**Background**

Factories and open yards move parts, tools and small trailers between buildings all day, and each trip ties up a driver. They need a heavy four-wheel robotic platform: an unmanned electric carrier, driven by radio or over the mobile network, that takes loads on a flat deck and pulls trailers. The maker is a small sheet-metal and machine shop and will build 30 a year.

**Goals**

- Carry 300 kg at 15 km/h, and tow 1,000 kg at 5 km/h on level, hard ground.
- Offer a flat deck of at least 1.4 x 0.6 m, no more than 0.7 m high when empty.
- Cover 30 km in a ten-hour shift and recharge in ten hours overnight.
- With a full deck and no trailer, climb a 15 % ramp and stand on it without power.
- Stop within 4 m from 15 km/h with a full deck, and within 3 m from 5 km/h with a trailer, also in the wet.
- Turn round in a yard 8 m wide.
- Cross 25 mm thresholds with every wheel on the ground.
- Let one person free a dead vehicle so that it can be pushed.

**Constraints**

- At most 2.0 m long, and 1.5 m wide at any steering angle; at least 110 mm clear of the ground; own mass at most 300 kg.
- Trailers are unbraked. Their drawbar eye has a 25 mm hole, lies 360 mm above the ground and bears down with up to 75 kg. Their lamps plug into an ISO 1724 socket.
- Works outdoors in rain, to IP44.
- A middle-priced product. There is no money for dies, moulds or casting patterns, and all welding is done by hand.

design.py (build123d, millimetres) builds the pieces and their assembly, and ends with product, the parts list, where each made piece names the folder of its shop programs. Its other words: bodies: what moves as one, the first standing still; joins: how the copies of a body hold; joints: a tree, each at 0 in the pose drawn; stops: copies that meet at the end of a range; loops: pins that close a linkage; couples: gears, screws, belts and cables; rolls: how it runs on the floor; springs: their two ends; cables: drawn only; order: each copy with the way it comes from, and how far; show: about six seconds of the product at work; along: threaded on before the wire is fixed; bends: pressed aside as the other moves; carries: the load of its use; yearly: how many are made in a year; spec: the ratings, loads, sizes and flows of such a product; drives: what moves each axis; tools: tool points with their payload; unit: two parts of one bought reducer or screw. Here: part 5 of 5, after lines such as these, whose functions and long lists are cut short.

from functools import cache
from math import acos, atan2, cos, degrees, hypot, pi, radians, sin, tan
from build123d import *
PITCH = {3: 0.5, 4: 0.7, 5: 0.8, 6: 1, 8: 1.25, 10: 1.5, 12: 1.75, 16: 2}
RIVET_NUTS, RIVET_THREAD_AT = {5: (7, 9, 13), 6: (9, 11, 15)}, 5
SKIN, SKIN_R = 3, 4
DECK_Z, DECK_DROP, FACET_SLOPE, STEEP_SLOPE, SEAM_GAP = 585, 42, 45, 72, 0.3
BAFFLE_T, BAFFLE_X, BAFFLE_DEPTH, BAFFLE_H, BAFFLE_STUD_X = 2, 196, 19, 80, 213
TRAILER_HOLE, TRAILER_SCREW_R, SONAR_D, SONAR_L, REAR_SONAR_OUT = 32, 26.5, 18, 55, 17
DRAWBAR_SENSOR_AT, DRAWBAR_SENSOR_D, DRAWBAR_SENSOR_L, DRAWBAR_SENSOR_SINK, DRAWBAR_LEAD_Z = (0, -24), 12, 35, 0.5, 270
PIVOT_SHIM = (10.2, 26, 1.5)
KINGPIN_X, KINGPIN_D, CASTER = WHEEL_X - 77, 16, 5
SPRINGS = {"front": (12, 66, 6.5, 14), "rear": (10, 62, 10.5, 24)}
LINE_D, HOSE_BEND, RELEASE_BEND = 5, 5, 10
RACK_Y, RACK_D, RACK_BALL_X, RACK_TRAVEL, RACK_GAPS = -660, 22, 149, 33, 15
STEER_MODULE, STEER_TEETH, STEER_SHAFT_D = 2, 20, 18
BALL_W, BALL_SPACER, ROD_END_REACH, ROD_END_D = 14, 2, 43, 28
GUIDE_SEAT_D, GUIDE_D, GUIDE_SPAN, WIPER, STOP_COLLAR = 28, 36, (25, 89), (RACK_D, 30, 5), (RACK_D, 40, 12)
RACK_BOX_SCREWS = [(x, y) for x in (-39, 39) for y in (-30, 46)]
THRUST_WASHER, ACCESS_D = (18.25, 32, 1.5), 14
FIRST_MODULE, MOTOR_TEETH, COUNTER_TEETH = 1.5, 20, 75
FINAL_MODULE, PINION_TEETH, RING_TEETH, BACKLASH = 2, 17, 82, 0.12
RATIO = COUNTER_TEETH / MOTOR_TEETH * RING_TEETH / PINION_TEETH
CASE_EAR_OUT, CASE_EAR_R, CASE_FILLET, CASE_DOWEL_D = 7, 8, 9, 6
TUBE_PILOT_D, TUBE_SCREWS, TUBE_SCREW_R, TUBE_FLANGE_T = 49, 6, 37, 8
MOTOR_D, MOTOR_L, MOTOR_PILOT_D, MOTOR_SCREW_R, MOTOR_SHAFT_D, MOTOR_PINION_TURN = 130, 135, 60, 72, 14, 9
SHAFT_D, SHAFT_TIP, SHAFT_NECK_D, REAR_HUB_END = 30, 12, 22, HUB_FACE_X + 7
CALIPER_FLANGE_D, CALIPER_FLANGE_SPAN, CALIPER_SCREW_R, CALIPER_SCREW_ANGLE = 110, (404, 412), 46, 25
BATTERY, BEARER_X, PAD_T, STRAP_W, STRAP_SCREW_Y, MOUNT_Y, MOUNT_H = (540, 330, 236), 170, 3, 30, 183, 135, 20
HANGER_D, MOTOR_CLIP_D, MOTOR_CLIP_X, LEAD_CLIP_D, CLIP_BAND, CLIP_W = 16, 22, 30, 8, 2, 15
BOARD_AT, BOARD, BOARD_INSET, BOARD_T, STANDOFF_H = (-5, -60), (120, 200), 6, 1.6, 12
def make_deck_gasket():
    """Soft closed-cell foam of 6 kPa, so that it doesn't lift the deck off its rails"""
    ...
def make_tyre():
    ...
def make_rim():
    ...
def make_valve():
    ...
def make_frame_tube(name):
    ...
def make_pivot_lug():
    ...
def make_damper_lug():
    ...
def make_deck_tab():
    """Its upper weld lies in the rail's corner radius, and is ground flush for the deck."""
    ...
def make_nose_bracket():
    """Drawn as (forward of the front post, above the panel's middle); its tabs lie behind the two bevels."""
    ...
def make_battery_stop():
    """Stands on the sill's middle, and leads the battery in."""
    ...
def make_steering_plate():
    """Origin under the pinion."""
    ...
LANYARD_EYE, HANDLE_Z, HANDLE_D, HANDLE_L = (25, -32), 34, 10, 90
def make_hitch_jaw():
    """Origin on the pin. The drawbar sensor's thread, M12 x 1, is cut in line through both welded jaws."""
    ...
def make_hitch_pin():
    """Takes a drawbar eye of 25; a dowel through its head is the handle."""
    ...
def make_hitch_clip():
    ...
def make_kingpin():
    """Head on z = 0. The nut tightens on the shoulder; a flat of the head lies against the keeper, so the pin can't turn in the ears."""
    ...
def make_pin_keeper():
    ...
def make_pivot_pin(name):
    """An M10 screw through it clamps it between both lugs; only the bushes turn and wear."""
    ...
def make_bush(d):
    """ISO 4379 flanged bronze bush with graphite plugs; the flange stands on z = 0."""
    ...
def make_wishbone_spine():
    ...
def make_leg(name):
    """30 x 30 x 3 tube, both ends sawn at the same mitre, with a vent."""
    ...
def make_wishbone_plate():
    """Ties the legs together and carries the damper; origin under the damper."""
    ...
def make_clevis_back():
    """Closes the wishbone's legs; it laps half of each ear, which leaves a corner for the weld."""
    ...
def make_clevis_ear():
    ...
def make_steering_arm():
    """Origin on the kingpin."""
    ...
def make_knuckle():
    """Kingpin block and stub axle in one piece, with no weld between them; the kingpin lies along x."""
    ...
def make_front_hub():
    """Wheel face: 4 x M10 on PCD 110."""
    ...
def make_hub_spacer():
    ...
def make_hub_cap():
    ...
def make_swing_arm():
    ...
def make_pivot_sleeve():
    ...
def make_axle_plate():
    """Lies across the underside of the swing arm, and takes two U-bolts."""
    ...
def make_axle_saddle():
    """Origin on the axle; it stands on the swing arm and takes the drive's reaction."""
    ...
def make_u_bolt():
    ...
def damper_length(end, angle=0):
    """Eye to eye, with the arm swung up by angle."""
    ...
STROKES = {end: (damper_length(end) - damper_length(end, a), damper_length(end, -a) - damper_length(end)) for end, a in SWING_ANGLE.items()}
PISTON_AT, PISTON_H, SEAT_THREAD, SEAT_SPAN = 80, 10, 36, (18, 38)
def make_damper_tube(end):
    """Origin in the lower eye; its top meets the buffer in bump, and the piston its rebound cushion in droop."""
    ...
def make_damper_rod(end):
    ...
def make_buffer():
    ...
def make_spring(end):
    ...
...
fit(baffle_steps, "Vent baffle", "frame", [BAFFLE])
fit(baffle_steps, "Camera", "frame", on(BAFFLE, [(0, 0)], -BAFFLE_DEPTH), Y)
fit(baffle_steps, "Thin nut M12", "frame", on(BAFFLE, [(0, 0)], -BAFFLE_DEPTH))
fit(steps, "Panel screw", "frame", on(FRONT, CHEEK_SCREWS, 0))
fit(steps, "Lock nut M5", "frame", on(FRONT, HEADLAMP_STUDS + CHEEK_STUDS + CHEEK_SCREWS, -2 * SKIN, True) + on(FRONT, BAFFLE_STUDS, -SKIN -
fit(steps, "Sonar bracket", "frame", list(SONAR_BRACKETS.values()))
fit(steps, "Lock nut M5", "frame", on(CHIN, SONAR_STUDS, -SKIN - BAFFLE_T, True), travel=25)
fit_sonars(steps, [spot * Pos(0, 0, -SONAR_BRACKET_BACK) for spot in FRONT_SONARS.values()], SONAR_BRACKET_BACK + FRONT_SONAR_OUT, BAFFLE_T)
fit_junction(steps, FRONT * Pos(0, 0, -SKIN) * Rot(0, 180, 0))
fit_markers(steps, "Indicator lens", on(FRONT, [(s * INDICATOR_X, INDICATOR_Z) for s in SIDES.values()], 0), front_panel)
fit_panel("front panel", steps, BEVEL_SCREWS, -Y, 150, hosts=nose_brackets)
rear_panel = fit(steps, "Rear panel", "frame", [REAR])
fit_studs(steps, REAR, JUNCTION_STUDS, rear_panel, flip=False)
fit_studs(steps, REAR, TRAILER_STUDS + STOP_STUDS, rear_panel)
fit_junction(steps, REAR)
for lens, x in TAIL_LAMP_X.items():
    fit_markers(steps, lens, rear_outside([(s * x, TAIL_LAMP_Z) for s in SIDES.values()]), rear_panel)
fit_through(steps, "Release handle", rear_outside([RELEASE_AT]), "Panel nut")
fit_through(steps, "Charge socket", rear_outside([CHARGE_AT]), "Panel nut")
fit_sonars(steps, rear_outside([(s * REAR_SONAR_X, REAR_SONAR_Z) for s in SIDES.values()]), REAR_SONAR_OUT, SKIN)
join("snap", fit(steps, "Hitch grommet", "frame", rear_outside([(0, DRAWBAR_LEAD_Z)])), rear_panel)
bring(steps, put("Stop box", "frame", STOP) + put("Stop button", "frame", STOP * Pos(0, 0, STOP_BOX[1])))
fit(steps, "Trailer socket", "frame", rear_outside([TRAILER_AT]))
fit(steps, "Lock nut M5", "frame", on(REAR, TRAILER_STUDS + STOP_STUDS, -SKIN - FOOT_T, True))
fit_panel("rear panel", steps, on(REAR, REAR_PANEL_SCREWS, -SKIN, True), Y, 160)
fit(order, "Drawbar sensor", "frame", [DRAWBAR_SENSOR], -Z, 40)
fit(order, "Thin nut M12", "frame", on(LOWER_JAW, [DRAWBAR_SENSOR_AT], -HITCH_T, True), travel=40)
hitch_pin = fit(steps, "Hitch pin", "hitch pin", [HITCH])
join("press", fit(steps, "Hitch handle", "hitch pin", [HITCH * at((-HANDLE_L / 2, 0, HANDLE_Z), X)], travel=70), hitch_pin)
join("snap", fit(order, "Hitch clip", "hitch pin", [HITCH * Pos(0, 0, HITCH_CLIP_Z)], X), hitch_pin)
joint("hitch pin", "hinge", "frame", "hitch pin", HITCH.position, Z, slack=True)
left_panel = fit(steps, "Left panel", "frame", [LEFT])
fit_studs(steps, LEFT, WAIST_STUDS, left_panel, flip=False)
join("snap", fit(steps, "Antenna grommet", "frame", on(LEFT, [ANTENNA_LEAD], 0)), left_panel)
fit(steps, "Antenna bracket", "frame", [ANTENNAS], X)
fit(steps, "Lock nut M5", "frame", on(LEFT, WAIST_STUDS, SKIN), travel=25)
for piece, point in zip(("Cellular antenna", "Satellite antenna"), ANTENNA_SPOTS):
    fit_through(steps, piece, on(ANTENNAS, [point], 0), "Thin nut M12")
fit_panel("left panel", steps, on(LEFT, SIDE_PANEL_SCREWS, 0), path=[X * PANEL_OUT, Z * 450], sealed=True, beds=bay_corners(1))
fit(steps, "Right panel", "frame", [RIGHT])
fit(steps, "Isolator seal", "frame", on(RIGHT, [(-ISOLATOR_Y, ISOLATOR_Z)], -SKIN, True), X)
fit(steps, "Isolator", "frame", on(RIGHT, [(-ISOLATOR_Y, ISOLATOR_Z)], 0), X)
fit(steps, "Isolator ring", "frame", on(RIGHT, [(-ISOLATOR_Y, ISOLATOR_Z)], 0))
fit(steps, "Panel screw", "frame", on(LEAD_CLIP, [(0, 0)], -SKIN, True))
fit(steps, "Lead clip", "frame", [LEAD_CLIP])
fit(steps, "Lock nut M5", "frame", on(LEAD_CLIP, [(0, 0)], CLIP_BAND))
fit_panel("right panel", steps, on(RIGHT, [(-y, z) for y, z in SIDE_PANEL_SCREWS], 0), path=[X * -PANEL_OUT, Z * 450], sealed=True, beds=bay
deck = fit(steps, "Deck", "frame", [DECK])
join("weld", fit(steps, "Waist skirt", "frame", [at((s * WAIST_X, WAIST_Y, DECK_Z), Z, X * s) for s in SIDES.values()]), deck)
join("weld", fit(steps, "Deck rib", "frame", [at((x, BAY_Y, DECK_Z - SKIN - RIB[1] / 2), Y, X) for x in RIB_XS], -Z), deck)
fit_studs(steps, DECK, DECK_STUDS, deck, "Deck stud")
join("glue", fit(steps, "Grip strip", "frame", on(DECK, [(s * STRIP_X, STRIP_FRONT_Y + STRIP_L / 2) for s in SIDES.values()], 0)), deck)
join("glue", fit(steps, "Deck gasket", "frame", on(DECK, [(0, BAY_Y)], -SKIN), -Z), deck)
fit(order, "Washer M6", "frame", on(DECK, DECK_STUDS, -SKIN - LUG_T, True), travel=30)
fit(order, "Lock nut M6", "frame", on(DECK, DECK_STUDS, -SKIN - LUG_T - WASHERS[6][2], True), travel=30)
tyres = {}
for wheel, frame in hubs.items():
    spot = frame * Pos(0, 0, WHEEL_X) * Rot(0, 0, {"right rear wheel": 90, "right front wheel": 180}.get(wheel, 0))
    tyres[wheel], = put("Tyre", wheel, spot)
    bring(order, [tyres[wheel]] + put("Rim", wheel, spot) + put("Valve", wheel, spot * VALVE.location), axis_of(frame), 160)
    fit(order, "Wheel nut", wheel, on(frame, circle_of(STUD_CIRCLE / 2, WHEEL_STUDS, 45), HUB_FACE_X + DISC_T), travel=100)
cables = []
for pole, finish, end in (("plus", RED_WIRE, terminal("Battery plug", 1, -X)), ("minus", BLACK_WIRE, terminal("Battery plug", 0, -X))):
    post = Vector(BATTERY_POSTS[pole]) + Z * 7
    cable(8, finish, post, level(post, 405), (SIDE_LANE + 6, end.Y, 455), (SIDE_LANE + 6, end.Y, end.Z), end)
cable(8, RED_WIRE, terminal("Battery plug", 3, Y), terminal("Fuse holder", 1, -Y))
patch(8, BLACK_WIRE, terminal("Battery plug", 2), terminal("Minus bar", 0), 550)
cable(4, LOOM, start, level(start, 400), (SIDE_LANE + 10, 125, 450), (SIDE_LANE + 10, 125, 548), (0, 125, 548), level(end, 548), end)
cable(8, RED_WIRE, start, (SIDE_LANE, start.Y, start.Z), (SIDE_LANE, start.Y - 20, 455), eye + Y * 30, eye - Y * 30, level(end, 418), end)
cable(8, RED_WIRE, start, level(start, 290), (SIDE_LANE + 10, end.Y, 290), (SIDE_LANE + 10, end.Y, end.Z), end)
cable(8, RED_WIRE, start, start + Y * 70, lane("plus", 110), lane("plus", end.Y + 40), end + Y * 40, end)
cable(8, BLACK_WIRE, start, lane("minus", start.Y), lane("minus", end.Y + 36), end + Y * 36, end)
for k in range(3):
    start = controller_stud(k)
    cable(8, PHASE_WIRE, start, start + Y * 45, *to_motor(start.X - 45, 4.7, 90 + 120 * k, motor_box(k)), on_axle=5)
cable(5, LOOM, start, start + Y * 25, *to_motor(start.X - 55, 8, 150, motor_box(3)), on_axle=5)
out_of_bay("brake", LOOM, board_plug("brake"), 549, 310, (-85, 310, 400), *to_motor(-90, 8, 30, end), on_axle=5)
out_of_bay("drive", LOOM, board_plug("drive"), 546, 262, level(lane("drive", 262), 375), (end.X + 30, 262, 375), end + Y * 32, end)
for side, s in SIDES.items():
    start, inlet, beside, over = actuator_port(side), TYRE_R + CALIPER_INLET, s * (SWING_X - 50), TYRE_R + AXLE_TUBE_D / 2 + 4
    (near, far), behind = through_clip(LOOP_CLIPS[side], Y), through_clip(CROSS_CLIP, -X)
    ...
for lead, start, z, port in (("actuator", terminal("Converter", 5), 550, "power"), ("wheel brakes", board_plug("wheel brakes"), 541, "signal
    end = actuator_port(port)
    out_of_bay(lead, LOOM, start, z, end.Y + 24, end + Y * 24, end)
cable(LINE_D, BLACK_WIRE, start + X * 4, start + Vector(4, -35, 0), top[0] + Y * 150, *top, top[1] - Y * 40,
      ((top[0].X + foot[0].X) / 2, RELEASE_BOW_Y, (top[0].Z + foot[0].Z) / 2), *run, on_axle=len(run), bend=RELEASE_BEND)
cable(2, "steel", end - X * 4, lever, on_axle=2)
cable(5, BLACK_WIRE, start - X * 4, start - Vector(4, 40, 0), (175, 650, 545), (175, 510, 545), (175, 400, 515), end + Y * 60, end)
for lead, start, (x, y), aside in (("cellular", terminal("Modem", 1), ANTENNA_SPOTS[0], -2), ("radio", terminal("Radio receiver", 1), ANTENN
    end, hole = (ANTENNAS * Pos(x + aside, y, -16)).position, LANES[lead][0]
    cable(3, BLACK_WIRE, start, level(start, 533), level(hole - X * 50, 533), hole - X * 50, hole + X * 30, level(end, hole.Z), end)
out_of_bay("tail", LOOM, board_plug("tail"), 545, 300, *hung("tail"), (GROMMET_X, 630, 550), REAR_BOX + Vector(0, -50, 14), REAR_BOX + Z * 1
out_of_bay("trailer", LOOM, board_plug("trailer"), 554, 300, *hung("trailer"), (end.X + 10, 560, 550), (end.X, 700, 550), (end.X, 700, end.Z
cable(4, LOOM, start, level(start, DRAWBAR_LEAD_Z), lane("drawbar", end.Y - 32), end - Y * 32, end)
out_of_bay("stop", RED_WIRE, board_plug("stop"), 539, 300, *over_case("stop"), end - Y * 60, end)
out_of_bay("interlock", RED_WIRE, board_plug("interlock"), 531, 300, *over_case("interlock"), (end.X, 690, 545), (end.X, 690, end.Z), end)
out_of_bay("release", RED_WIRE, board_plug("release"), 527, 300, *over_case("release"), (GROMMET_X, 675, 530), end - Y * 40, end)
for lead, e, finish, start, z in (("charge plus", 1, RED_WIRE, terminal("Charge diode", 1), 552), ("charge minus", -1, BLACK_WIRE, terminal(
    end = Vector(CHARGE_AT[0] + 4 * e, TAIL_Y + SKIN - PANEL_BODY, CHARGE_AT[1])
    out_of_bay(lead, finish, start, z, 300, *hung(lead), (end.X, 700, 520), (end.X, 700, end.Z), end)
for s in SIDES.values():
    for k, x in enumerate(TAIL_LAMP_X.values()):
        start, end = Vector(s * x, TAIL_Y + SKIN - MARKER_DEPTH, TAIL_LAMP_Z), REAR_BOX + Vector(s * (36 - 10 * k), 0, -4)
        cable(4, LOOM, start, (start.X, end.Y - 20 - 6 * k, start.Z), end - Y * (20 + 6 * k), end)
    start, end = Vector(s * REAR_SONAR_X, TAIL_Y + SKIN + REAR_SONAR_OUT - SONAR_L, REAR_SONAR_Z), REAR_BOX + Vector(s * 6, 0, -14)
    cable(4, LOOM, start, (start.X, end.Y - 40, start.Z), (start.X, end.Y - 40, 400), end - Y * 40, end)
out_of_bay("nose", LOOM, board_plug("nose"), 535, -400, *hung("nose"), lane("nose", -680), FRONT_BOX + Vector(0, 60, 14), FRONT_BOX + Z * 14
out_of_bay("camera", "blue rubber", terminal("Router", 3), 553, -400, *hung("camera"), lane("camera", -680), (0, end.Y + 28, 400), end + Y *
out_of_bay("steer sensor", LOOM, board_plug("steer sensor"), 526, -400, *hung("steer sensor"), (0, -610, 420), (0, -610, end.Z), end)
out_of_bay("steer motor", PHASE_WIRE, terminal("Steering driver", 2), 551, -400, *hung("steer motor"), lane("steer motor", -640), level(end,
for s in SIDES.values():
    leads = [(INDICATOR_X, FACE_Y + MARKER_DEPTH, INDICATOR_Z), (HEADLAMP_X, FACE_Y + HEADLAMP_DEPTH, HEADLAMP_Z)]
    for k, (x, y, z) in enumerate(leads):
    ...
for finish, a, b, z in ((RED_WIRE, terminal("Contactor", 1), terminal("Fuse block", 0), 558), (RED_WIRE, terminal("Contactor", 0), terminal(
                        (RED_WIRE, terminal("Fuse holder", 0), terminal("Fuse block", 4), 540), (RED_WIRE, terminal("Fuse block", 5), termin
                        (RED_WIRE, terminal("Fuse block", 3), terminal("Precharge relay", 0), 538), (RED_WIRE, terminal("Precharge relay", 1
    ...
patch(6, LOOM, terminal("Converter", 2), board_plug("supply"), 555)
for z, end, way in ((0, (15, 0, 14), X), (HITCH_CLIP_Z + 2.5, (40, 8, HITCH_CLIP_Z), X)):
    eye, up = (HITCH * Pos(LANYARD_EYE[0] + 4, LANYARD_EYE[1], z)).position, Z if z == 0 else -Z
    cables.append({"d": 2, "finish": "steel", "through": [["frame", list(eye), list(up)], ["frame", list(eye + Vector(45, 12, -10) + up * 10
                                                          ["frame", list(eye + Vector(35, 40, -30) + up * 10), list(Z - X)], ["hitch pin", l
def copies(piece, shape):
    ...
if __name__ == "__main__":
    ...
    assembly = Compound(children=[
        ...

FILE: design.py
        *copies("Nose rail", make_frame_tube("Nose rail")),  # Nose rail
        *copies("Nose cross tube", make_frame_tube("Nose cross tube")),  # Nose cross tube
        *copies("Post", make_frame_tube("Post")),  # Post
        *copies("Tail post", make_frame_tube("Tail post")),  # Tail post
        *copies("Brace", make_frame_tube("Brace")),  # Brace
        *copies("Swing cross tube", make_frame_tube("Swing cross tube")),  # Swing cross tube
        *copies("Front leg", make_leg("Front leg")),  # Front leg
        *copies("Rear leg", make_leg("Rear leg")),  # Rear leg
        *copies("Deck tab", make_deck_tab()),  # Deck tab
        *copies("Nose bracket", make_nose_bracket()),  # Nose bracket
        *copies("Steering plate", make_steering_plate()),  # Steering plate
        *copies("Battery stop", make_battery_stop()),  # Battery stop
        *copies("Axle saddle", make_axle_saddle()),  # Axle saddle
        *copies("Pivot lug", make_pivot_lug()),  # Pivot lug
        *copies("Damper lug", make_damper_lug()),  # Damper lug
        *copies("Hitch jaw", make_hitch_jaw()),  # Hitch jaw
        *copies("Wishbone spine", make_wishbone_spine()),  # Wishbone spine
        *copies("Wishbone plate", make_wishbone_plate()),  # Wishbone plate
        *copies("Clevis back", make_clevis_back()),  # Clevis back
        *copies("Clevis ear", make_clevis_ear()),  # Clevis ear
        *copies("Axle plate", make_axle_plate()),  # Axle plate
        *copies("Knuckle", make_knuckle()),  # Knuckle
        *copies("Steering arm", make_steering_arm()),  # Steering arm
        *copies("Pin keeper", make_pin_keeper()),  # Pin keeper
        *copies("Swing arm", make_swing_arm()),  # Swing arm
        *copies("Pivot sleeve", make_pivot_sleeve()),  # Pivot sleeve
        *copies("Axle tube", make_axle_tube()),  # Axle tube
        *copies("Tube flange", make_tube_flange()),  # Tube flange
        *copies("Bearing housing", make_bearing_housing()),  # Bearing housing
        *copies("Swing pin", make_pivot_pin("Swing pin")),  # Swing pin
        *copies("Kingpin", make_kingpin()),  # Kingpin
        *copies("Wishbone pin", make_pivot_pin("Wishbone pin")),  # Wishbone pin
        *copies("Hitch pin", make_hitch_pin()),  # Hitch pin
        *copies("Tie rod", make_tie_rod()),  # Tie rod
        *copies("Hub spacer", make_hub_spacer()),  # Hub spacer
        *copies("Hub collar", make_hub_collar()),  # Hub collar
        *copies("U-bolt", make_u_bolt()),  # U-bolt
        *copies("Battery strap", make_battery_strap()),  # Battery strap
        *copies("Ring gear", make_ring_gear()),  # Ring gear
        *copies("Countershaft", make_countershaft()),  # Countershaft
        *copies("Counter wheel", make_counter_wheel()),  # Counter wheel
        *copies("Motor pinion", make_motor_pinion()),  # Motor pinion
        *copies("Steering pinion", make_steering_pinion()),  # Steering pinion
        *copies("Rack", make_rack()),  # Rack
        *copies("Half shaft", make_half_shaft()),  # Half shaft
        *copies("Gear case", make_gear_case()),  # Gear case
        *copies("Gear cover", make_gear_cover()),  # Gear cover
        *copies("Front hub", make_front_hub()),  # Front hub
        *copies("Rear hub", make_rear_hub()),  # Rear hub
        *copies("Rack housing", make_rack_housing()),  # Rack housing
        *copies("Rack cover", make_rack_cover()),  # Rack cover
        *copies("Rack guide", make_rack_guide()),  # Rack guide
        *copies("Case gasket", make_case_gasket()),  # Case gasket
        *copies("Battery pad", make_battery_pad()),  # Battery pad
        *copies("Deck gasket", make_deck_gasket()),  # Deck gasket
        *copies("Strap pad", make_strap_pad()),  # Strap pad

        *copies("Front spring", make_spring("front")),  # Front spring
        *copies("Rear spring", make_spring("rear")),  # Rear spring
        *copies("Main board", make_main_board()),  # Main board
        *copies("Panel screw", make_screw("ISO7380", 5, 16)),  # Panel screw
        *copies("Panel stud", make_stud(5, 15)),  # Panel stud
        *copies("Deck stud", make_stud(6, 20)),  # Deck stud
        *copies("Rivet nut M5", make_rivet_nut(5)),  # Rivet nut M5
        *copies("Rivet nut M6", make_rivet_nut(6)),  # Rivet nut M6
        *copies("O-ring 45", make_o_ring(TUBE_PILOT_D)),  # O-ring 45
        *copies("O-ring 56", make_o_ring(MOTOR_PILOT_D)),  # O-ring 56
        *copies("Cable hanger", make_cable_clip(HANGER_D)),  # Cable hanger
        *copies("Motor cable clip", make_cable_clip(MOTOR_CLIP_D)),  # Motor cable clip
        *copies("Lead clip", make_cable_clip(LEAD_CLIP_D)),  # Lead clip
        *copies("Brake line clip", make_cable_clip(LINE_D)),  # Brake line clip
        *copies("Thrust washer", make_ring(*THRUST_WASHER)),  # Thrust washer
        *copies("Rack wiper", make_ring(RACK_D, WIPER[1] + SEAL_GRIP, WIPER[2])),  # Rack wiper
        *copies("Stop collar", make_stop_collar()),  # Stop collar
        *copies("Pivot shim", make_ring(*PIVOT_SHIM)),  # Pivot shim
        *copies("Support washer", make_ring(*SUPPORT_WASHER)),  # Support washer
        *copies("Tyre", make_tyre()),  # Tyre
        *copies("Rim", make_rim()),  # Rim
        *copies("Valve", make_valve()),  # Valve
        *copies("Bearing 6006 inner ring", make_inner_ring("6006")),  # Bearing 6006 inner ring
        *copies("Bearing 6006 outer ring", make_outer_ring("6006")),  # Bearing 6006 outer ring
        *copies("Bush 16", make_bush(KINGPIN_D)),  # Bush 16
        *copies("Motor key", make_key("Motor key")),  # Motor key
        *copies("Steering key", make_key("Steering key")),  # Steering key
        *copies("Counter key", make_key("Counter key")),  # Counter key
        *copies("Hub key", make_key("Hub key")),  # Hub key
        *copies("Pinion washer", make_ring(*WASHERS[5])),  # Pinion washer
        *copies("Hub washer", make_ring(*WASHERS[16])),  # Hub washer
        *copies("Circlip", make_circlip()),  # Circlip
        *copies("Hitch clip", make_hitch_clip()),  # Hitch clip
        *copies("Shaft seal", make_ring(SHAFT_NECK_D, SEAL_D + SEAL_GRIP, SEAL_W)),  # Shaft seal
        *copies("Hub cap", make_hub_cap()),  # Hub cap
        *copies("Drain plug", make_oil_plug(False)),  # Drain plug
        *copies("Level plug", make_oil_plug(False)),  # Level plug
        *copies("Breather", make_oil_plug(True)),  # Breather
        *copies("Differential cage", make_differential_cage()),  # Differential cage
        *copies("Side gear", make_side_gear()),  # Side gear
        *copies("Spider gear", make_spider_gear()),  # Spider gear
        *copies("Motor stator", make_motor_stator()),  # Motor stator
        *copies("Motor rotor", make_motor_rotor()),  # Motor rotor
        *copies("Brake", make_brake()),  # Brake
        *copies("Brake disc", make_brake_disc()),  # Brake disc
        *copies("Brake rotor", make_brake_rotor()),  # Brake rotor
        *copies("Caliper", make_caliper()),  # Caliper
        *copies("Brake actuator", make_brake_actuator()),  # Brake actuator
        *copies("Release handle", make_release_handle()),  # Release handle
        *copies("Steering gearmotor", make_steering_gearmotor()),  # Steering gearmotor
        *copies("Steering shaft", make_steering_shaft()),  # Steering shaft
        *copies("Steering sensor", make_steering_sensor()),  # Steering sensor
        *copies("Rod end", make_rod_end()),  # Rod end
        *copies("Rod end ball", make_rod_end_ball()),  # Rod end ball
        *copies("Front damper tube", make_damper_tube("front")),  # Front damper tube
        *copies("Front damper rod", make_damper_rod("front")),  # Front damper rod
        *copies("Rear damper tube", make_damper_tube("rear")),  # Rear damper tube
        *copies("Rear damper rod", make_damper_rod("rear")),  # Rear damper rod
        *copies("Front buffer", make_buffer()),  # Front buffer
        *copies("Rear buffer", make_buffer()),  # Rear buffer
        *copies("Spring nut", make_ring(SEAT_THREAD, SPRINGS["front"][1], 8)),  # Spring nut
        *copies("Battery", make_battery()),  # Battery
        *copies("Rubber mount", make_rubber_mount()),  # Rubber mount
        *copies("Motor controller", make_motor_controller()),  # Motor controller
        *copies("Battery plug", make_unit("Battery plug")),  # Battery plug
        *copies("Precharge relay", make_unit("Precharge relay")),  # Precharge relay
        *copies("Charge diode", make_unit("Charge diode")),  # Charge diode
        *copies("Fuse holder", make_unit("Fuse holder")),  # Fuse holder
        *copies("Fuse block", make_unit("Fuse block")),  # Fuse block
        *copies("Contactor", make_unit("Contactor")),  # Contactor
        *copies("Minus bar", make_unit("Minus bar")),  # Minus bar
        *copies("Converter", make_unit("Converter")),  # Converter
        *copies("Steering driver", make_unit("Steering driver")),  # Steering driver
        *copies("Computer", make_unit("Computer")),  # Computer
        *copies("Router", make_unit("Router")),  # Router
        *copies("Modem", make_unit("Modem")),  # Modem
        *copies("Radio receiver", make_unit("Radio receiver")),  # Radio receiver
        *copies("Junction box", make_junction_box()),  # Junction box
        *copies("Headlamp", make_headlamp()),  # Headlamp
        *copies("Headlamp lens", make_headlamp_lens()),  # Headlamp lens
        *copies("Indicator lamp", make_marker_body()),  # Indicator lamp
        *copies("Indicator lens", make_marker_lens()),  # Indicator lens
        *copies("Tail lamp", make_marker_body()),  # Tail lamp
        *copies("Tail lens", make_marker_lens()),  # Tail lens
        *copies("Brake lamp", make_marker_body()),  # Brake lamp
        *copies("Brake lens", make_marker_lens()),  # Brake lens
        *copies("Isolator seal", make_ring(*ISOLATOR_SEAL)),  # Isolator seal
        *copies("Isolator", make_isolator()),  # Isolator
        *copies("Isolator ring", make_isolator_ring()),  # Isolator ring
        *copies("Stop button", make_stop_button()),  # Stop button
        *copies("Stop box", make_stop_box()),  # Stop box
        *copies("Trailer socket", make_trailer_socket()),  # Trailer socket
        *copies("Charge socket", make_charge_socket()),  # Charge socket
        *copies("Panel nut", make_nut("panel nut M22x1.5")),  # Panel nut
        *copies("Sonar", make_sonar()),  # Sonar
        *copies("Sonar nut", make_nut("panel nut M18x1")),  # Sonar nut
        *copies("Drawbar sensor", make_drawbar_sensor()),  # Drawbar sensor
        *copies("Camera", make_camera()),  # Camera
        *copies("Cellular antenna", make_cellular_antenna()),  # Cellular antenna
        *copies("Satellite antenna", make_satellite_antenna()),  # Satellite antenna
        *copies("Tail grommet", make_grommet("Tail grommet")),  # Tail grommet
        *copies("Power grommet", make_grommet("Power grommet")),  # Power grommet
        *copies("Nose grommet", make_grommet("Nose grommet")),  # Nose grommet
        *copies("Steering grommet", make_grommet("Steering grommet")),  # Steering grommet
        *copies("Antenna grommet", make_grommet("Antenna grommet")),  # Antenna grommet
        *copies("Stop grommet", make_grommet("Stop grommet")),  # Stop grommet
        *copies("Hitch grommet", make_grommet("Hitch grommet")),  # Hitch grommet
        *copies("Blanking plug", make_blanking_plug()),  # Blanking plug
        *copies("Screw M3x6", make_screw("ISO4762", 3, 6)),  # Screw M3x6
        *copies("Screw M4x10", make_screw("ISO4762", 4, 10)),  # Screw M4x10
        *copies("Screw M5x12", make_screw("ISO4762", 5, 12)),  # Screw M5x12
        *copies("Screw M6x10", make_screw("ISO4762", 6, 10)),  # Screw M6x10
        *copies("Screw M6x20", make_screw("ISO4762", 6, 20)),  # Screw M6x20
        *copies("Screw M6x25", make_screw("ISO4762", 6, 25)),  # Screw M6x25
        *copies("Screw M6x60", make_screw("ISO4762", 6, 60)),  # Screw M6x60
        *copies("Screw M6x70", make_screw("ISO4762", 6, 70)),  # Screw M6x70
        *copies("Screw M8x12", make_screw("ISO4762", 8, 12)),  # Screw M8x12
        *copies("Screw M8x20", make_screw("ISO4762", 8, 20)),  # Screw M8x20
        *copies("Screw M8x30", make_screw("ISO4762", 8, 30)),  # Screw M8x30
        *copies("Screw M10x35", make_screw("ISO4762", 10, 35)),  # Screw M10x35
        *copies("Screw M10x40", make_screw("ISO4762", 10, 40)),  # Screw M10x40
        *copies("Screw M10x50", make_screw("ISO4762", 10, 50)),  # Screw M10x50
        *copies("Screw M10x90", make_screw("ISO4762", 10, 90)),  # Screw M10x90
        *copies("Screw M10x190", make_screw("ISO4762", 10, 190)),  # Screw M10x190
        *copies("Wheel stud", make_screw("ISO4017", 10, 30)),  # Wheel stud
        *copies("Lock nut M4", make_nut("ISO10511 M4")),  # Lock nut M4
        *copies("Lock nut M5", make_nut("ISO7040 M5")),  # Lock nut M5
        *copies("Lock nut M6", make_nut("ISO7040 M6")),  # Lock nut M6
        *copies("Lock nut M8", make_nut("ISO7040 M8")),  # Lock nut M8
        *copies("Lock nut M10", make_nut("ISO7040 M10")),  # Lock nut M10
        *copies("Lock nut M12", make_nut("ISO7040 M12")),  # Lock nut M12
        *copies("Lock nut M16", make_nut("ISO7040 M16")),  # Lock nut M16
        *copies("Wheel nut", make_nut("ISO7040 M10")),  # Wheel nut
        *copies("Jam nut", make_nut("ISO4035 M10")),  # Jam nut
        *copies("Thin nut M12", make_nut("ISO4035 M12x1")),  # Thin nut M12
        *copies("Washer M6", make_ring(*WASHERS[6])),  # Washer M6
        *copies("Washer M10", make_ring(*WASHERS[10])),  # Washer M10
        *copies("Washer M12", make_ring(*WASHERS[12])),  # Washer M12
        *copies("Washer M16", make_ring(*WASHERS["stub"])),  # Washer M16
        *copies("Shelf stud", make_stud(4, 12)),  # Shelf stud
        *copies("Bulkhead stud", make_stud(5, 15)),  # Bulkhead stud
        *copies("Strap stud", make_stud(6, 10)),  # Strap stud
        *copies("Standoff", make_ring(3, 4.2, STANDOFF_H)),  # Standoff
        *copies("Dowel", make_stud(CASE_DOWEL_D, 18)),  # Dowel
        *copies("Hitch handle", make_stud(HANDLE_D, HANDLE_L)),  # Hitch handle
        *copies("Bearing 6001 inner ring", make_inner_ring("6001")),  # Bearing 6001 inner ring
        *copies("Bearing 6001 outer ring", make_outer_ring("6001")),  # Bearing 6001 outer ring
        *copies("Bearing 6206 inner ring", make_inner_ring("6206")),  # Bearing 6206 inner ring
        *copies("Bearing 6206 outer ring", make_outer_ring("6206")),  # Bearing 6206 outer ring
        *copies("Bearing 6204 inner ring", make_inner_ring("6204")),  # Bearing 6204 inner ring
        *copies("Bearing 6204 outer ring", make_outer_ring("6204")),  # Bearing 6204 outer ring
        *copies("Bearing 6205 inner ring", make_inner_ring("6205")),  # Bearing 6205 inner ring
        *copies("Bearing 6205 outer ring", make_outer_ring("6205")),  # Bearing 6205 outer ring
    ])

YELLOW, GREY, BLACK, ZINC = "#f2b223 paint", "#434141 paint", "#262626 paint", "zinc steel"
SHEET, BILLET, MILD, STRONG = "aluminium 5052-H32", "aluminium 6061-T6", "mild steel S235", "structural steel S355"
ALLOY, GEAR_STEEL = "alloy steel 42CrMo4", "case-hardening steel 16MnCr5"
WHEEL, DIFFERENTIAL = "quad wheel: tubeless tyre 19x7.00-8 on a steel rim 8 x 5.5, 4 x 110", "bevel differential gearbox 500 N m with splined side gears"
DRIVE_MOTOR, HOLDING_BRAKE = "brushless motor 60 V 2000 W 3000 rpm with Hall sensors, thermistor and shaft seal, IP65", "spring-applied brake 12 V 30 W 16 N m with cable release, IP65"
STEERING_MOTOR, ROD_END, HEADLAMP = "DC motor 60 V 200 W with worm gearbox 80 to 1, 22 rpm, 45 N m", "rod end ISO 12240-4 M10", "LED light bar 12 V 18 W"
STOP_SWITCH = "emergency stop switch in its box, two normally closed contacts 6 A, IP65"
DAMPERS = {end: f"hydraulic damper, {damper_length(end):.0f} between eyes, stroke {sum(STROKES[end]):.0f}, with bump buffer and rebound cushion" for end in SPRINGS}


def made(name, material, finish):
    return {name: {"folder": name.lower().replace(" ", "_").replace("-", "_"), "material": material, "finish": finish}}


def bought(name, finish, grams, material="steel", threads=None):
    return {"bought": name, "finish": finish, "material": material, "grams": grams, **({"threads": threads} if threads else {})}


def thread(male, d, z0, z1, point=(0, 0), pitch=None):
    return {"male": male, "d": d, "pitch": pitch or PITCH[d], "from": [*point, z0], "to": [*point, z1]}


pieces = {
    **made("Deck", SHEET, YELLOW),
    **made("Waist skirt", SHEET, YELLOW),
    **made("Deck rib", "aluminium 6063-T6", YELLOW),
    **made("Left cheek", SHEET, YELLOW),
    **made("Right cheek", SHEET, YELLOW),
    **made("Grip strip", "rubber EPDM", "#222222 rubber"),
    **made("Front panel", SHEET, GREY),
    **made("Nose panel", SHEET, GREY),
    **made("Left panel", SHEET, GREY),
    **made("Right panel", SHEET, GREY),
    **made("Rear panel", SHEET, GREY),
    **made("Floor", SHEET, GREY),
    **made("Antenna bracket", SHEET, GREY),
    **made("Sonar bracket", SHEET, BLACK),
    **made("Vent baffle", SHEET, BLACK),
    **made("Front bulkhead", SHEET, "aluminium"),
    **made("Rear bulkhead", SHEET, "aluminium"),
    **made("Side ledge", SHEET, "aluminium"),
    **made("Shelf", SHEET, "aluminium"),
    **made("Top rail", MILD, BLACK),
    **made("Cross rail", MILD, BLACK),
    **made("Damper rail", MILD, BLACK),
    **made("Strut", MILD, BLACK),
    **made("Sill", MILD, BLACK),
    **made("Cross sill", MILD, BLACK),
    **made("Battery bearer", MILD, BLACK),
    **made("Nose rail", MILD, BLACK),
    **made("Nose cross tube", MILD, BLACK),
    **made("Post", MILD, BLACK),
    **made("Tail post", MILD, BLACK),
    **made("Brace", MILD, BLACK),
    **made("Swing cross tube", MILD, BLACK),
    **made("Front leg", STRONG, BLACK),
    **made("Rear leg", STRONG, BLACK),
    **made("Deck tab", MILD, BLACK),
    **made("Nose bracket", MILD, BLACK),
    **made("Steering plate", MILD, BLACK),
    **made("Battery stop", MILD, BLACK),
    **made("Axle saddle", MILD, BLACK),
    **made("Pivot lug", STRONG, BLACK),
    **made("Damper lug", STRONG, BLACK),
    **made("Hitch jaw", STRONG, BLACK),
    **made("Wishbone spine", STRONG, BLACK),
    **made("Wishbone plate", STRONG, BLACK),
    **made("Clevis back", STRONG, BLACK),
    **made("Clevis ear", STRONG, BLACK),
    **made("Axle plate", STRONG, BLACK),
    **made("Knuckle", STRONG, BLACK),
    **made("Steering arm", STRONG, BLACK),
    **made("Pin keeper", STRONG, BLACK),
    **made("Swing arm", STRONG, BLACK),
    **made("Pivot sleeve", STRONG, BLACK),
    **made("Axle tube", STRONG, BLACK),
    **made("Tube flange", STRONG, BLACK),
    **made("Bearing housing", STRONG, BLACK),
    **made("Swing pin", ALLOY, ZINC),
    **made("Kingpin", ALLOY, ZINC),
    **made("Wishbone pin", ALLOY, ZINC),
    **made("Hitch pin", "steel C45", ZINC),
    **made("Tie rod", "steel C45", BLACK),
    **made("Hub spacer", "steel C45", ZINC),
    **made("Hub collar", "steel C45", ZINC),
    **made("U-bolt", STRONG, ZINC),
    **made("Battery strap", MILD, ZINC),
    **made("Ring gear", GEAR_STEEL, "steel"),
    **made("Countershaft", GEAR_STEEL, "steel"),
    **made("Counter wheel", GEAR_STEEL, "steel"),
    **made("Motor pinion", GEAR_STEEL, "steel"),
    **made("Steering pinion", ALLOY, "steel"),
    **made("Rack", ALLOY, "chrome"),
    **made("Half shaft", ALLOY, "blackened steel"),
    **made("Gear case", BILLET, "aluminium"),
    **made("Gear cover", BILLET, "aluminium"),
    **made("Front hub", BILLET, "aluminium"),
    **made("Rear hub", "steel C45", ZINC),
    **made("Rack housing", BILLET, "aluminium"),
    **made("Rack cover", BILLET, "aluminium"),
    **made("Rack guide", "phosphor bronze", "bronze"),
    **made("Case gasket", "card", "#4a6b57 card"),
    **made("Battery pad", "rubber EPDM", "black rubber"),
    **made("Deck gasket", "foam", "black rubber"),
    **made("Strap pad", "foam", "black rubber"),
    **made("Front spring", "spring steel", BLACK),
    **made("Rear spring", "spring steel", BLACK),
    **made("Main board", "FR4", "green plastic"),
    "Panel screw": {"bought": "ISO7380 M5x16", "finish": "blackened steel"},
    "Panel stud": {"bought": "STUD M5x15", "finish": GREY},
    "Deck stud": {"bought": "STUD M6x20", "finish": YELLOW},
    "Rivet nut M5": {**bought("countersunk knurled rivet nut M5", ZINC, 2, threads=[thread(False, 5, -RIVET_THREAD_AT, -RIVET_NUTS[5][2])]), "set": True},
    "Rivet nut M6": {**bought("countersunk knurled rivet nut M6", ZINC, 4, threads=[thread(False, 6, -RIVET_THREAD_AT, -RIVET_NUTS[6][2])]), "set": True},
    "O-ring 45": {"bought": "ORING 45x2", "material": "rubber NBR"},
    "O-ring 56": {"bought": "ORING 56x2", "material": "rubber NBR"},
    "Cable hanger": bought("rubber-lined cable clamp DIN 3016 16 x 15", ZINC, 10),
    "Motor cable clip": bought("rubber-lined cable clamp DIN 3016 22 x 15", ZINC, 13),
    "Lead clip": bought("rubber-lined cable clamp DIN 3016 8 x 15", ZINC, 7),
    "Brake line clip": bought("rubber-lined cable clamp DIN 3016 5 x 15", ZINC, 6),
    "Thrust washer": bought("PTFE-lined thrust washer 18 x 32 x 1.5", "bronze", 6),
    "Rack wiper": bought("rod wiper 22 x 30 x 5", "black rubber", 3, "rubber NBR"),
    "Stop collar": bought("slit clamp collar 22 x 40 x 12", ZINC, 80),
    "Pivot shim": bought("hardened shim washer 10.2 x 26 x 1.5", ZINC, 5),
    "Support washer": bought("support washer DIN 988 25 x 35 x 2", "steel", 7),
    "Tyre": bought(WHEEL, "#1d1b1a rubber", 4300, "rubber NR"),
    "Rim": bought(WHEEL, "#b9b9b9 paint", 2400),
    "Valve": bought(WHEEL, "black rubber", 10, "rubber"),
    "Bearing 6006 inner ring": bought("ball bearing 6006, 30 x 55 x 13", "steel", 35),
    "Bearing 6006 outer ring": bought("ball bearing 6006, 30 x 55 x 13", "steel", 80),
    "Bush 16": bought("self-lubricating flanged bush ISO 4379 16 x 20 x 22", "bronze", 26, "phosphor bronze"),
    "Motor key": bought("parallel key DIN 6885 A 5 x 5 x 18", "steel", 3),
    "Steering key": bought("parallel key DIN 6885 A 6 x 6 x 25", "steel", 7),
    "Counter key": bought("parallel key DIN 6885 A 8 x 7 x 22", "steel", 9),
    "Hub key": bought("parallel key DIN 6885 A 8 x 7 x 56", "steel", 24),
    "Pinion washer": bought("wide washer 5.3 x 20 x 1.5", ZINC, 3),
    "Hub washer": bought("thick washer DIN 7349 17 x 40 x 6", ZINC, 48),
    "Circlip": {**bought("internal circlip DIN 472 52 x 2", "blackened steel", 9, "spring steel"), "flexible": True},
    "Hitch clip": {**bought("R-clip 4 mm", ZINC, 16, "spring steel"), "flexible": True},
    "Shaft seal": bought("radial shaft seal DIN 3760 22 x 35 x 7", "black rubber", 9, "rubber NBR"),
    "Hub cap": {**bought("snap-in hub cap 52", "black plastic", 8, "PP"), "flexible": True},
    "Drain plug": bought("magnetic drain plug M12 with sealing ring", ZINC, 22, threads=[thread(True, 12, 0, -12)]),
    "Level plug": bought("oil level plug M12 with sealing ring", ZINC, 22, threads=[thread(True, 12, 0, -12)]),
    "Breather": bought("filler and breather plug M12 with sealing ring", ZINC, 24, threads=[thread(True, 12, 0, -12)]),
    "Differential cage": bought(DIFFERENTIAL, "steel", 1150),
    "Side gear": bought(DIFFERENTIAL, "steel", 110),
    "Spider gear": bought(DIFFERENTIAL, "steel", 50),
    "Motor stator": bought(DRIVE_MOTOR, "#303236 paint", 5600, "aluminium A380", [thread(False, 6, MOTOR_END, MOTOR_END - 14, p) for p in BRAKE_BOLTS]),
    "Motor rotor": bought(DRIVE_MOTOR, "steel", 2200, threads=[thread(False, 5, MOTOR_PINION_SPAN[0] + 0.5, MOTOR_PINION_SPAN[0] + 14.5)]),
    "Brake": bought(HOLDING_BRAKE, ZINC, 2900),
    "Brake disc": bought(HOLDING_BRAKE, "blackened steel", 250),
    "Brake rotor": bought("quad brake disc 150 x 4, four holes on 64", "steel", 480, "stainless steel 420"),
    "Caliper": bought("floating hydraulic brake caliper with pads, piston 30", BLACK, 650, "aluminium A380", [thread(False, 8, CALIPER_FLANGE_SPAN[1], CALIPER_LUG_END, p) for p in CALIPER_SCREWS]),
    "Brake actuator": bought("electro-hydraulic brake actuator 12 V 100 W 80 bar with pressure sensor, two-stage emergency stop, hold valve and back-up cell, IP67", "#303236 paint", 2200, "aluminium A380"),
    "Release handle": bought("twist-lock T-handle with two PTFE-lined control cables and a forced-opening contact 6 A, closed only when home, IP65", "black plastic", 200, "PA6", [thread(True, 22, 0, -16, pitch=1.5)]),
    "Steering gearmotor": bought(STEERING_MOTOR, "#303236 paint", 3700, "aluminium A380", [*[thread(False, 6, GEARMOTOR_Z, GEARMOTOR_Z + 16, p) for p in RACK_BOX_SCREWS],
                                                                                                     *[thread(False, 4, GEARMOTOR_Z + GEARMOTOR_H, GEARMOTOR_Z + GEARMOTOR_H - 10, p) for p in SENSOR_SCREWS]]),
    "Steering shaft": bought(STEERING_MOTOR, "steel", 600),
    "Steering sensor": bought("absolute magnetic angle sensor 5 V, 12 bit", "black plastic", 45, "PBT-GF30"),
    "Rod end": bought(ROD_END, ZINC, 60, threads=[{"male": False, "d": 10, "pitch": 1.5, "from": [ROD_END_REACH, 0, 0], "to": [ROD_END_REACH - 20, 0, 0]}]),
    "Rod end ball": bought(ROD_END, "chrome", 16),
    "Front damper tube": bought(DAMPERS["front"], BLACK, 520),
    "Front damper rod": bought(DAMPERS["front"], "chrome", 330, threads=[thread(True, SEAT_THREAD, *[damper_length("front") - z for z in SEAT_SPAN], pitch=1.5)]),
    "Rear damper tube": bought(DAMPERS["rear"], BLACK, 520),
    "Rear damper rod": bought(DAMPERS["rear"], "chrome", 330, threads=[thread(True, SEAT_THREAD, *[damper_length("rear") - z for z in SEAT_SPAN], pitch=1.5)]),
    "Front buffer": bought(DAMPERS["front"], "#d9c07a rubber", 25, "TPU"),
    "Rear buffer": bought(DAMPERS["rear"], "#d9c07a rubber", 25, "TPU"),
    "Spring nut": bought("coil-over preload nut M36x1.5", "aluminium", 50, "aluminium 6061-T6", [thread(False, SEAT_THREAD, 0, 8, pitch=1.5)]),
    "Battery": bought("LiFePO4 battery 60 V 100 Ah with fuse, protection board, thermistors and RS-485 port", "#27508c paint", 47000),
    "Rubber mount": bought("rubber mount 25 x 20, M6 both ends", "black rubber", 25, "rubber NR", [thread(False, 6, 0, 9), thread(False, 6, MOUNT_H, MOUNT_H - 9)]),
    "Motor controller": bought("BLDC motor controller 60 V 100 A peak, with regenerative braking and sealed terminal cover, IP66", "aluminium", 1900, "aluminium 6063-T6"),
    "Battery plug": bought("touch-proof two-pole battery plug and socket 80 V 120 A", "grey plastic", 140, "PC V0"),
    "Precharge relay": bought("precharge relay 80 V with 47 ohm 50 W resistor and ready contact, coil 12 V", "black plastic", 90, "PBT-GF30 V0"),
    "Charge diode": bought("blocking diode module 100 V 30 A", "black plastic", 40, "PBT-GF30 V0"),
    "Fuse holder": bought("fuse holder with 125 A 80 V fuse", "#c0281e plastic", 130, "PBT-GF30 V0"),
    "Fuse block": bought("fuse block with three separate 15 A 80 V fuses", "black plastic", 80, "PBT-GF30 V0"),
    "Contactor": bought("contactor 80 V 150 A with mirror contact, coil 12 V", "black plastic", 430, "PBT-GF30 V0"),
    "Minus bar": bought("covered bus bar 150 A", "black plastic", 70, "PBT-GF30 V0"),
    "Converter": bought("DC-DC converter 60 V to 12 V 360 W with current limit", "aluminium", 620, "aluminium 6063-T6"),
    "Steering driver": bought("DC motor driver 60 V 15 A with current limit", "aluminium", 210, "aluminium 6063-T6"),
    "Computer": bought("fanless computer 12 V 25 W", "#303236 paint", 1200, "aluminium 6063-T6"),
    "Router": bought("Ethernet router 12 V 4 W with two passive PoE outputs", "#5d7f9c paint", 230, "aluminium 6063-T6"),
    "Modem": bought("4G modem with GPS and GLONASS receiver, PoE 12 V 3 W", "aluminium", 130, "aluminium 6063-T6"),
    "Radio receiver": bought("radio control receiver 5 V with stop relay 6 A", "black plastic", 40, "ABS"),
    "Junction box": bought("potted junction box IP67 with keyed plugs", "grey plastic", 110, "PC"),
    "Headlamp": bought(HEADLAMP, "#1c1c1c paint", 280, "aluminium A380"),
    "Headlamp lens": bought(HEADLAMP, "white plastic", 25, "PC"),
    "Indicator lamp": bought("oval LED indicator lamp 12 V 2 W", "#35261f rubber", 30, "rubber EPDM"),
    "Indicator lens": bought("oval LED indicator lamp 12 V 2 W", "#f0a040 plastic", 8, "PC"),
    "Tail lamp": bought("oval LED tail lamp 12 V 2 W", "#35261f rubber", 30, "rubber EPDM"),
    "Tail lens": bought("oval LED tail lamp 12 V 2 W", "#b01818 plastic", 8, "PC"),
    "Brake lamp": bought("oval LED brake lamp 12 V 2 W", "#35261f rubber", 30, "rubber EPDM"),
    "Brake lens": bought("oval LED brake lamp 12 V 2 W", "#d02020 plastic", 8, "PC"),
    "Isolator seal": bought("sealing washer 22 x 36 x 2", "black rubber", 2, "rubber EPDM"),
    "Isolator": bought("battery isolator key switch 80 V 150 A, IP65", ZINC, 160, "PBT-GF30 V0", [thread(True, 22, 9, -SKIN, pitch=1.5)]),
    "Isolator ring": bought("bezel nut M22x1.5", "#4a4745 plastic", 8, "PA6", [thread(False, 22, 0, 8, pitch=1.5)]),
    "Stop button": bought(STOP_SWITCH, "red plastic", 45, "PA6"),
    "Stop box": bought(STOP_SWITCH, "yellow plastic", 90, "PC"),
    "Trailer socket": bought("trailer socket ISO 1724, 7 poles, 12 V", "black plastic", 90, "PA6"),
    "Charge socket": bought("charge socket 80 V 15 A with cap and interlock contact", "black plastic", 50, "PBT-GF30 V0", [thread(True, 22, 0, -16, pitch=1.5)]),
    "Panel nut": bought("panel nut M22x1.5", ZINC, 9, threads=[thread(False, 22, 0, 5, pitch=1.5)]),
    "Sonar": bought("ultrasonic sensor M18, 12 V, range 4 m, output 0 to 10 V, IP67", "#434141 plastic", 35, "PBT-GF30", [thread(True, SONAR_D, 0, -SONAR_L, pitch=1)]),
    "Drawbar sensor": bought("inductive sensor M12, 12 V, flush, range 6, normally closed, IP67", "steel", 25, "stainless steel 304", [thread(True, DRAWBAR_SENSOR_D, 0, -DRAWBAR_SENSOR_L, pitch=1)]),
    "Sonar nut": bought("panel nut M18x1", ZINC, 6, threads=[thread(False, SONAR_D, 0, 4, pitch=1)]),
    "Camera": bought("Ethernet camera with pinhole lens, PoE 12 V 3 W", "black plastic", 60, "PC", [thread(True, 12, 12, -BAFFLE_T, pitch=1)]),
    "Cellular antenna": bought("4G and 2.4 GHz antenna with two leads, M12 stud", "black plastic", 35, "ASA", [thread(True, 12, 0, -16, pitch=1)]),
    "Satellite antenna": bought("helical GPS and GLONASS antenna, M12 stud", "black plastic", 50, "ASA", [thread(True, 12, 0, -16, pitch=1)]),
    "Tail grommet": bought("split cable grommet 36 IP54 for six cables", "black rubber", 6, "rubber EPDM"),
    "Power grommet": bought("split cable grommet 36 IP54 for four cables", "black rubber", 6, "rubber EPDM"),
    "Nose grommet": bought("split cable grommet 36 IP54 for three cables", "black rubber", 6, "rubber EPDM"),
    "Steering grommet": bought("split cable grommet 36 IP54 for one cable", "black rubber", 6, "rubber EPDM"),
    "Antenna grommet": bought("split cable grommet 36 IP54 for three cables", "black rubber", 6, "rubber EPDM"),
    "Stop grommet": bought("split cable grommet 36 IP54 for three cables", "black rubber", 6, "rubber EPDM"),
    "Hitch grommet": bought("split cable grommet 36 IP54 for one cable", "black rubber", 6, "rubber EPDM"),
    "Blanking plug": bought("blanking grommet 25 IP54 for 3 mm sheet", "black rubber", 3, "rubber EPDM"),
    "Screw M3x6": {"bought": "ISO4762 M3x6"},
    "Screw M4x10": {"bought": "ISO4762 M4x10"},
    "Screw M5x12": {"bought": "ISO4762 M5x12"},
    "Screw M6x10": {"bought": "ISO4762 M6x10"},
    "Screw M6x20": {"bought": "ISO4762 M6x20"},
    "Screw M6x25": {"bought": "ISO4762 M6x25"},
    "Screw M6x60": {"bought": "ISO4762 M6x60"},
    "Screw M6x70": {"bought": "ISO4762 M6x70"},
    "Screw M8x12": {"bought": "ISO4762 M8x12"},
    "Screw M8x20": {"bought": "ISO4762 M8x20"},
    "Screw M8x30": {"bought": "ISO4762 M8x30"},
    "Screw M10x35": {"bought": "ISO4762 M10x35"},
    "Screw M10x40": {"bought": "ISO4762 M10x40"},
    "Screw M10x50": {"bought": "ISO4762 M10x50"},
    "Screw M10x90": {"bought": "ISO4762 M10x90"},
    "Screw M10x190": {"bought": "ISO4762 M10x190"},
    "Wheel stud": {"bought": "ISO4017 M10x30"},
    "Lock nut M4": {"bought": "ISO10511 M4"},
    "Lock nut M5": {"bought": "ISO7040 M5"},
    "Lock nut M6": {"bought": "ISO7040 M6"},
    "Lock nut M8": {"bought": "ISO7040 M8"},
    "Lock nut M10": {"bought": "ISO7040 M10"},
    "Lock nut M12": {"bought": "ISO7040 M12"},
    "Lock nut M16": {"bought": "ISO7040 M16"},
    "Wheel nut": {"bought": "ISO7040 M10"},
    "Jam nut": {"bought": "ISO4035 M10"},
    "Thin nut M12": {"bought": "ISO4035 M12x1"},
    "Washer M6": {"bought": "ISO7089 M6"},
    "Washer M10": {"bought": "ISO7089 M10"},
    "Washer M12": {"bought": "ISO7089 M12"},
    "Washer M16": bought("hardened washer DIN 6340 17 x 35 x 5", ZINC, 29),
    "Shelf stud": {"bought": "STUD M4x12"},
    "Bulkhead stud": {"bought": "STUD M5x15"},
    "Strap stud": {"bought": "STUD M6x10"},
    "Standoff": {"bought": "STANDOFF M3x12"},
    "Dowel": {"bought": "ISO2338 6x18"},
    "Hitch handle": {"bought": "ISO2338 10x90"},
    "Bearing 6001 inner ring": {"bought": "BEARING 6001"},
    "Bearing 6001 outer ring": {"bought": "BEARING 6001"},
    "Bearing 6206 inner ring": bought("ball bearing 6206-2RS, 30 x 62 x 16", "steel", 60),
    "Bearing 6206 outer ring": bought("ball bearing 6206-2RS, 30 x 62 x 16", "steel", 140),
    "Bearing 6204 inner ring": {"bought": "BEARING 6204"},
    "Bearing 6204 outer ring": {"bought": "BEARING 6204"},
    "Bearing 6205 inner ring": {"bought": "BEARING 6205"},
    "Bearing 6205 outer ring": {"bought": "BEARING 6205"},
}

# The rear wheels share 6.4 N m x 18.1 x 0.95 = 110 N m, three times that briefly (1370 N at the tyres), at 166 rpm: 15 km/h
# Trailers are unbraked. While the drawbar sensor sees an eye, and until the vehicle has stood 10 s without one, the main board holds the speed to 5 km/h:
#   1000 kg then stop in 1.0 m behind a laden deck, and behind an empty one (790 N of grip, 490 wet) in 1.6 m, 2.5 wet. They are towed on slopes to 3 %, or 5 % with 300 kg on the deck
lean = lambda left, right, rear=0: {"left front suspension": left, "right front suspension": right, "rear suspension": rear}

product = {
    "name": "Heavy four-wheel cargo and towing platform",
    "yearly": 30,
    "pieces": pieces,
    "bodies": bodies,
    "joins": joins,
    "joints": joints,
    "stops": stops,
    "loops": loops,
    "springs": springs,
    "bends": bends,
    "couples": [{"follows": "rack", "drive": "steering", "ratio": -radians(STEER_MODULE * STEER_TEETH / 2), "between": rack + steering_pinion},
                {"follows": "first spider", "drive": "left rear wheel", "ratio": -SIDE_GEAR_R / SPIDER_R, "between": spiders[:1] + side_gears[1], "unit": True},
                {"follows": "second spider", "drive": "left rear wheel", "ratio": -SIDE_GEAR_R / SPIDER_R, "between": spiders[1:] + side_gears[1], "unit": True},
                {"follows": "right rear wheel", "drive": "first spider", "ratio": SPIDER_R / SIDE_GEAR_R, "between": side_gears[-1] + spiders[:1], "unit": True},
                {"follows": "countershaft", "drive": "rear drive", "ratio": -RING_TEETH / PINION_TEETH, "between": counter + ring_gear},
                {"follows": "motor", "drive": "countershaft", "ratio": -COUNTER_TEETH / MOTOR_TEETH, "between": motor_pinion + counter_wheel}],
    "drives": [{"joint": "rear drive", "by": stator + rotor, "rated": 110, "peak": 330, "speed": round(3000 * 6 / RATIO), "brake": True},
               {"joint": "steering", "by": gearmotor + steering_shaft, "rated": 45, "peak": 70, "speed": 130}],
    # Each rear tyre turns on a joint of its own, but rolls with the cage
    "rolls": {"along": [0, -1, 0], "wheels": [["rear drive" if "rear" in wheel else wheel, tyre] for wheel, tyre in tyres.items()], "driven_by": "rear drive"},
    "tools": [{"on": "Deck-1", "at": [0, 0, DECK_Z], "payload_kg": 300}],
    "carries": [{"on": ["Deck-1"], "newtons": 2950}],
    "cables": cables,
    "order": order,
    "show": [{"light": True, "seconds": 0.3}, {"move": {"rear drive": 240}, "seconds": 1.5}, {"move": {"steering": -92, **lean(0.6, 0)}, "seconds": 0.8},
             {"move": {"steering": 92, **lean(0, 0.6)}, "seconds": 1.4}, {"move": {"steering": 0, **lean(5, 5)}, "seconds": 0.8},
             {"move": lean(0, 0, 6), "seconds": 0.5}, {"move": {"rear drive": 0, **lean(0, 0)}, "seconds": 1.5}],
    "spec": {"size": [1180, 1700, 600], "grams": 250000, "volts": 60, "watts": 2000, "ip": 44,
             "mates": [["Front hub-1", "PCD 110"], ["Rear hub-1", "PCD 110"]],
             "loads": [{"on": "Hitch pin-1", "newtons": 1400, "way": [0, 1, 0]}, {"on": "Hitch jaw-2", "newtons": 750, "way": [0, 0, -1]}]},
}
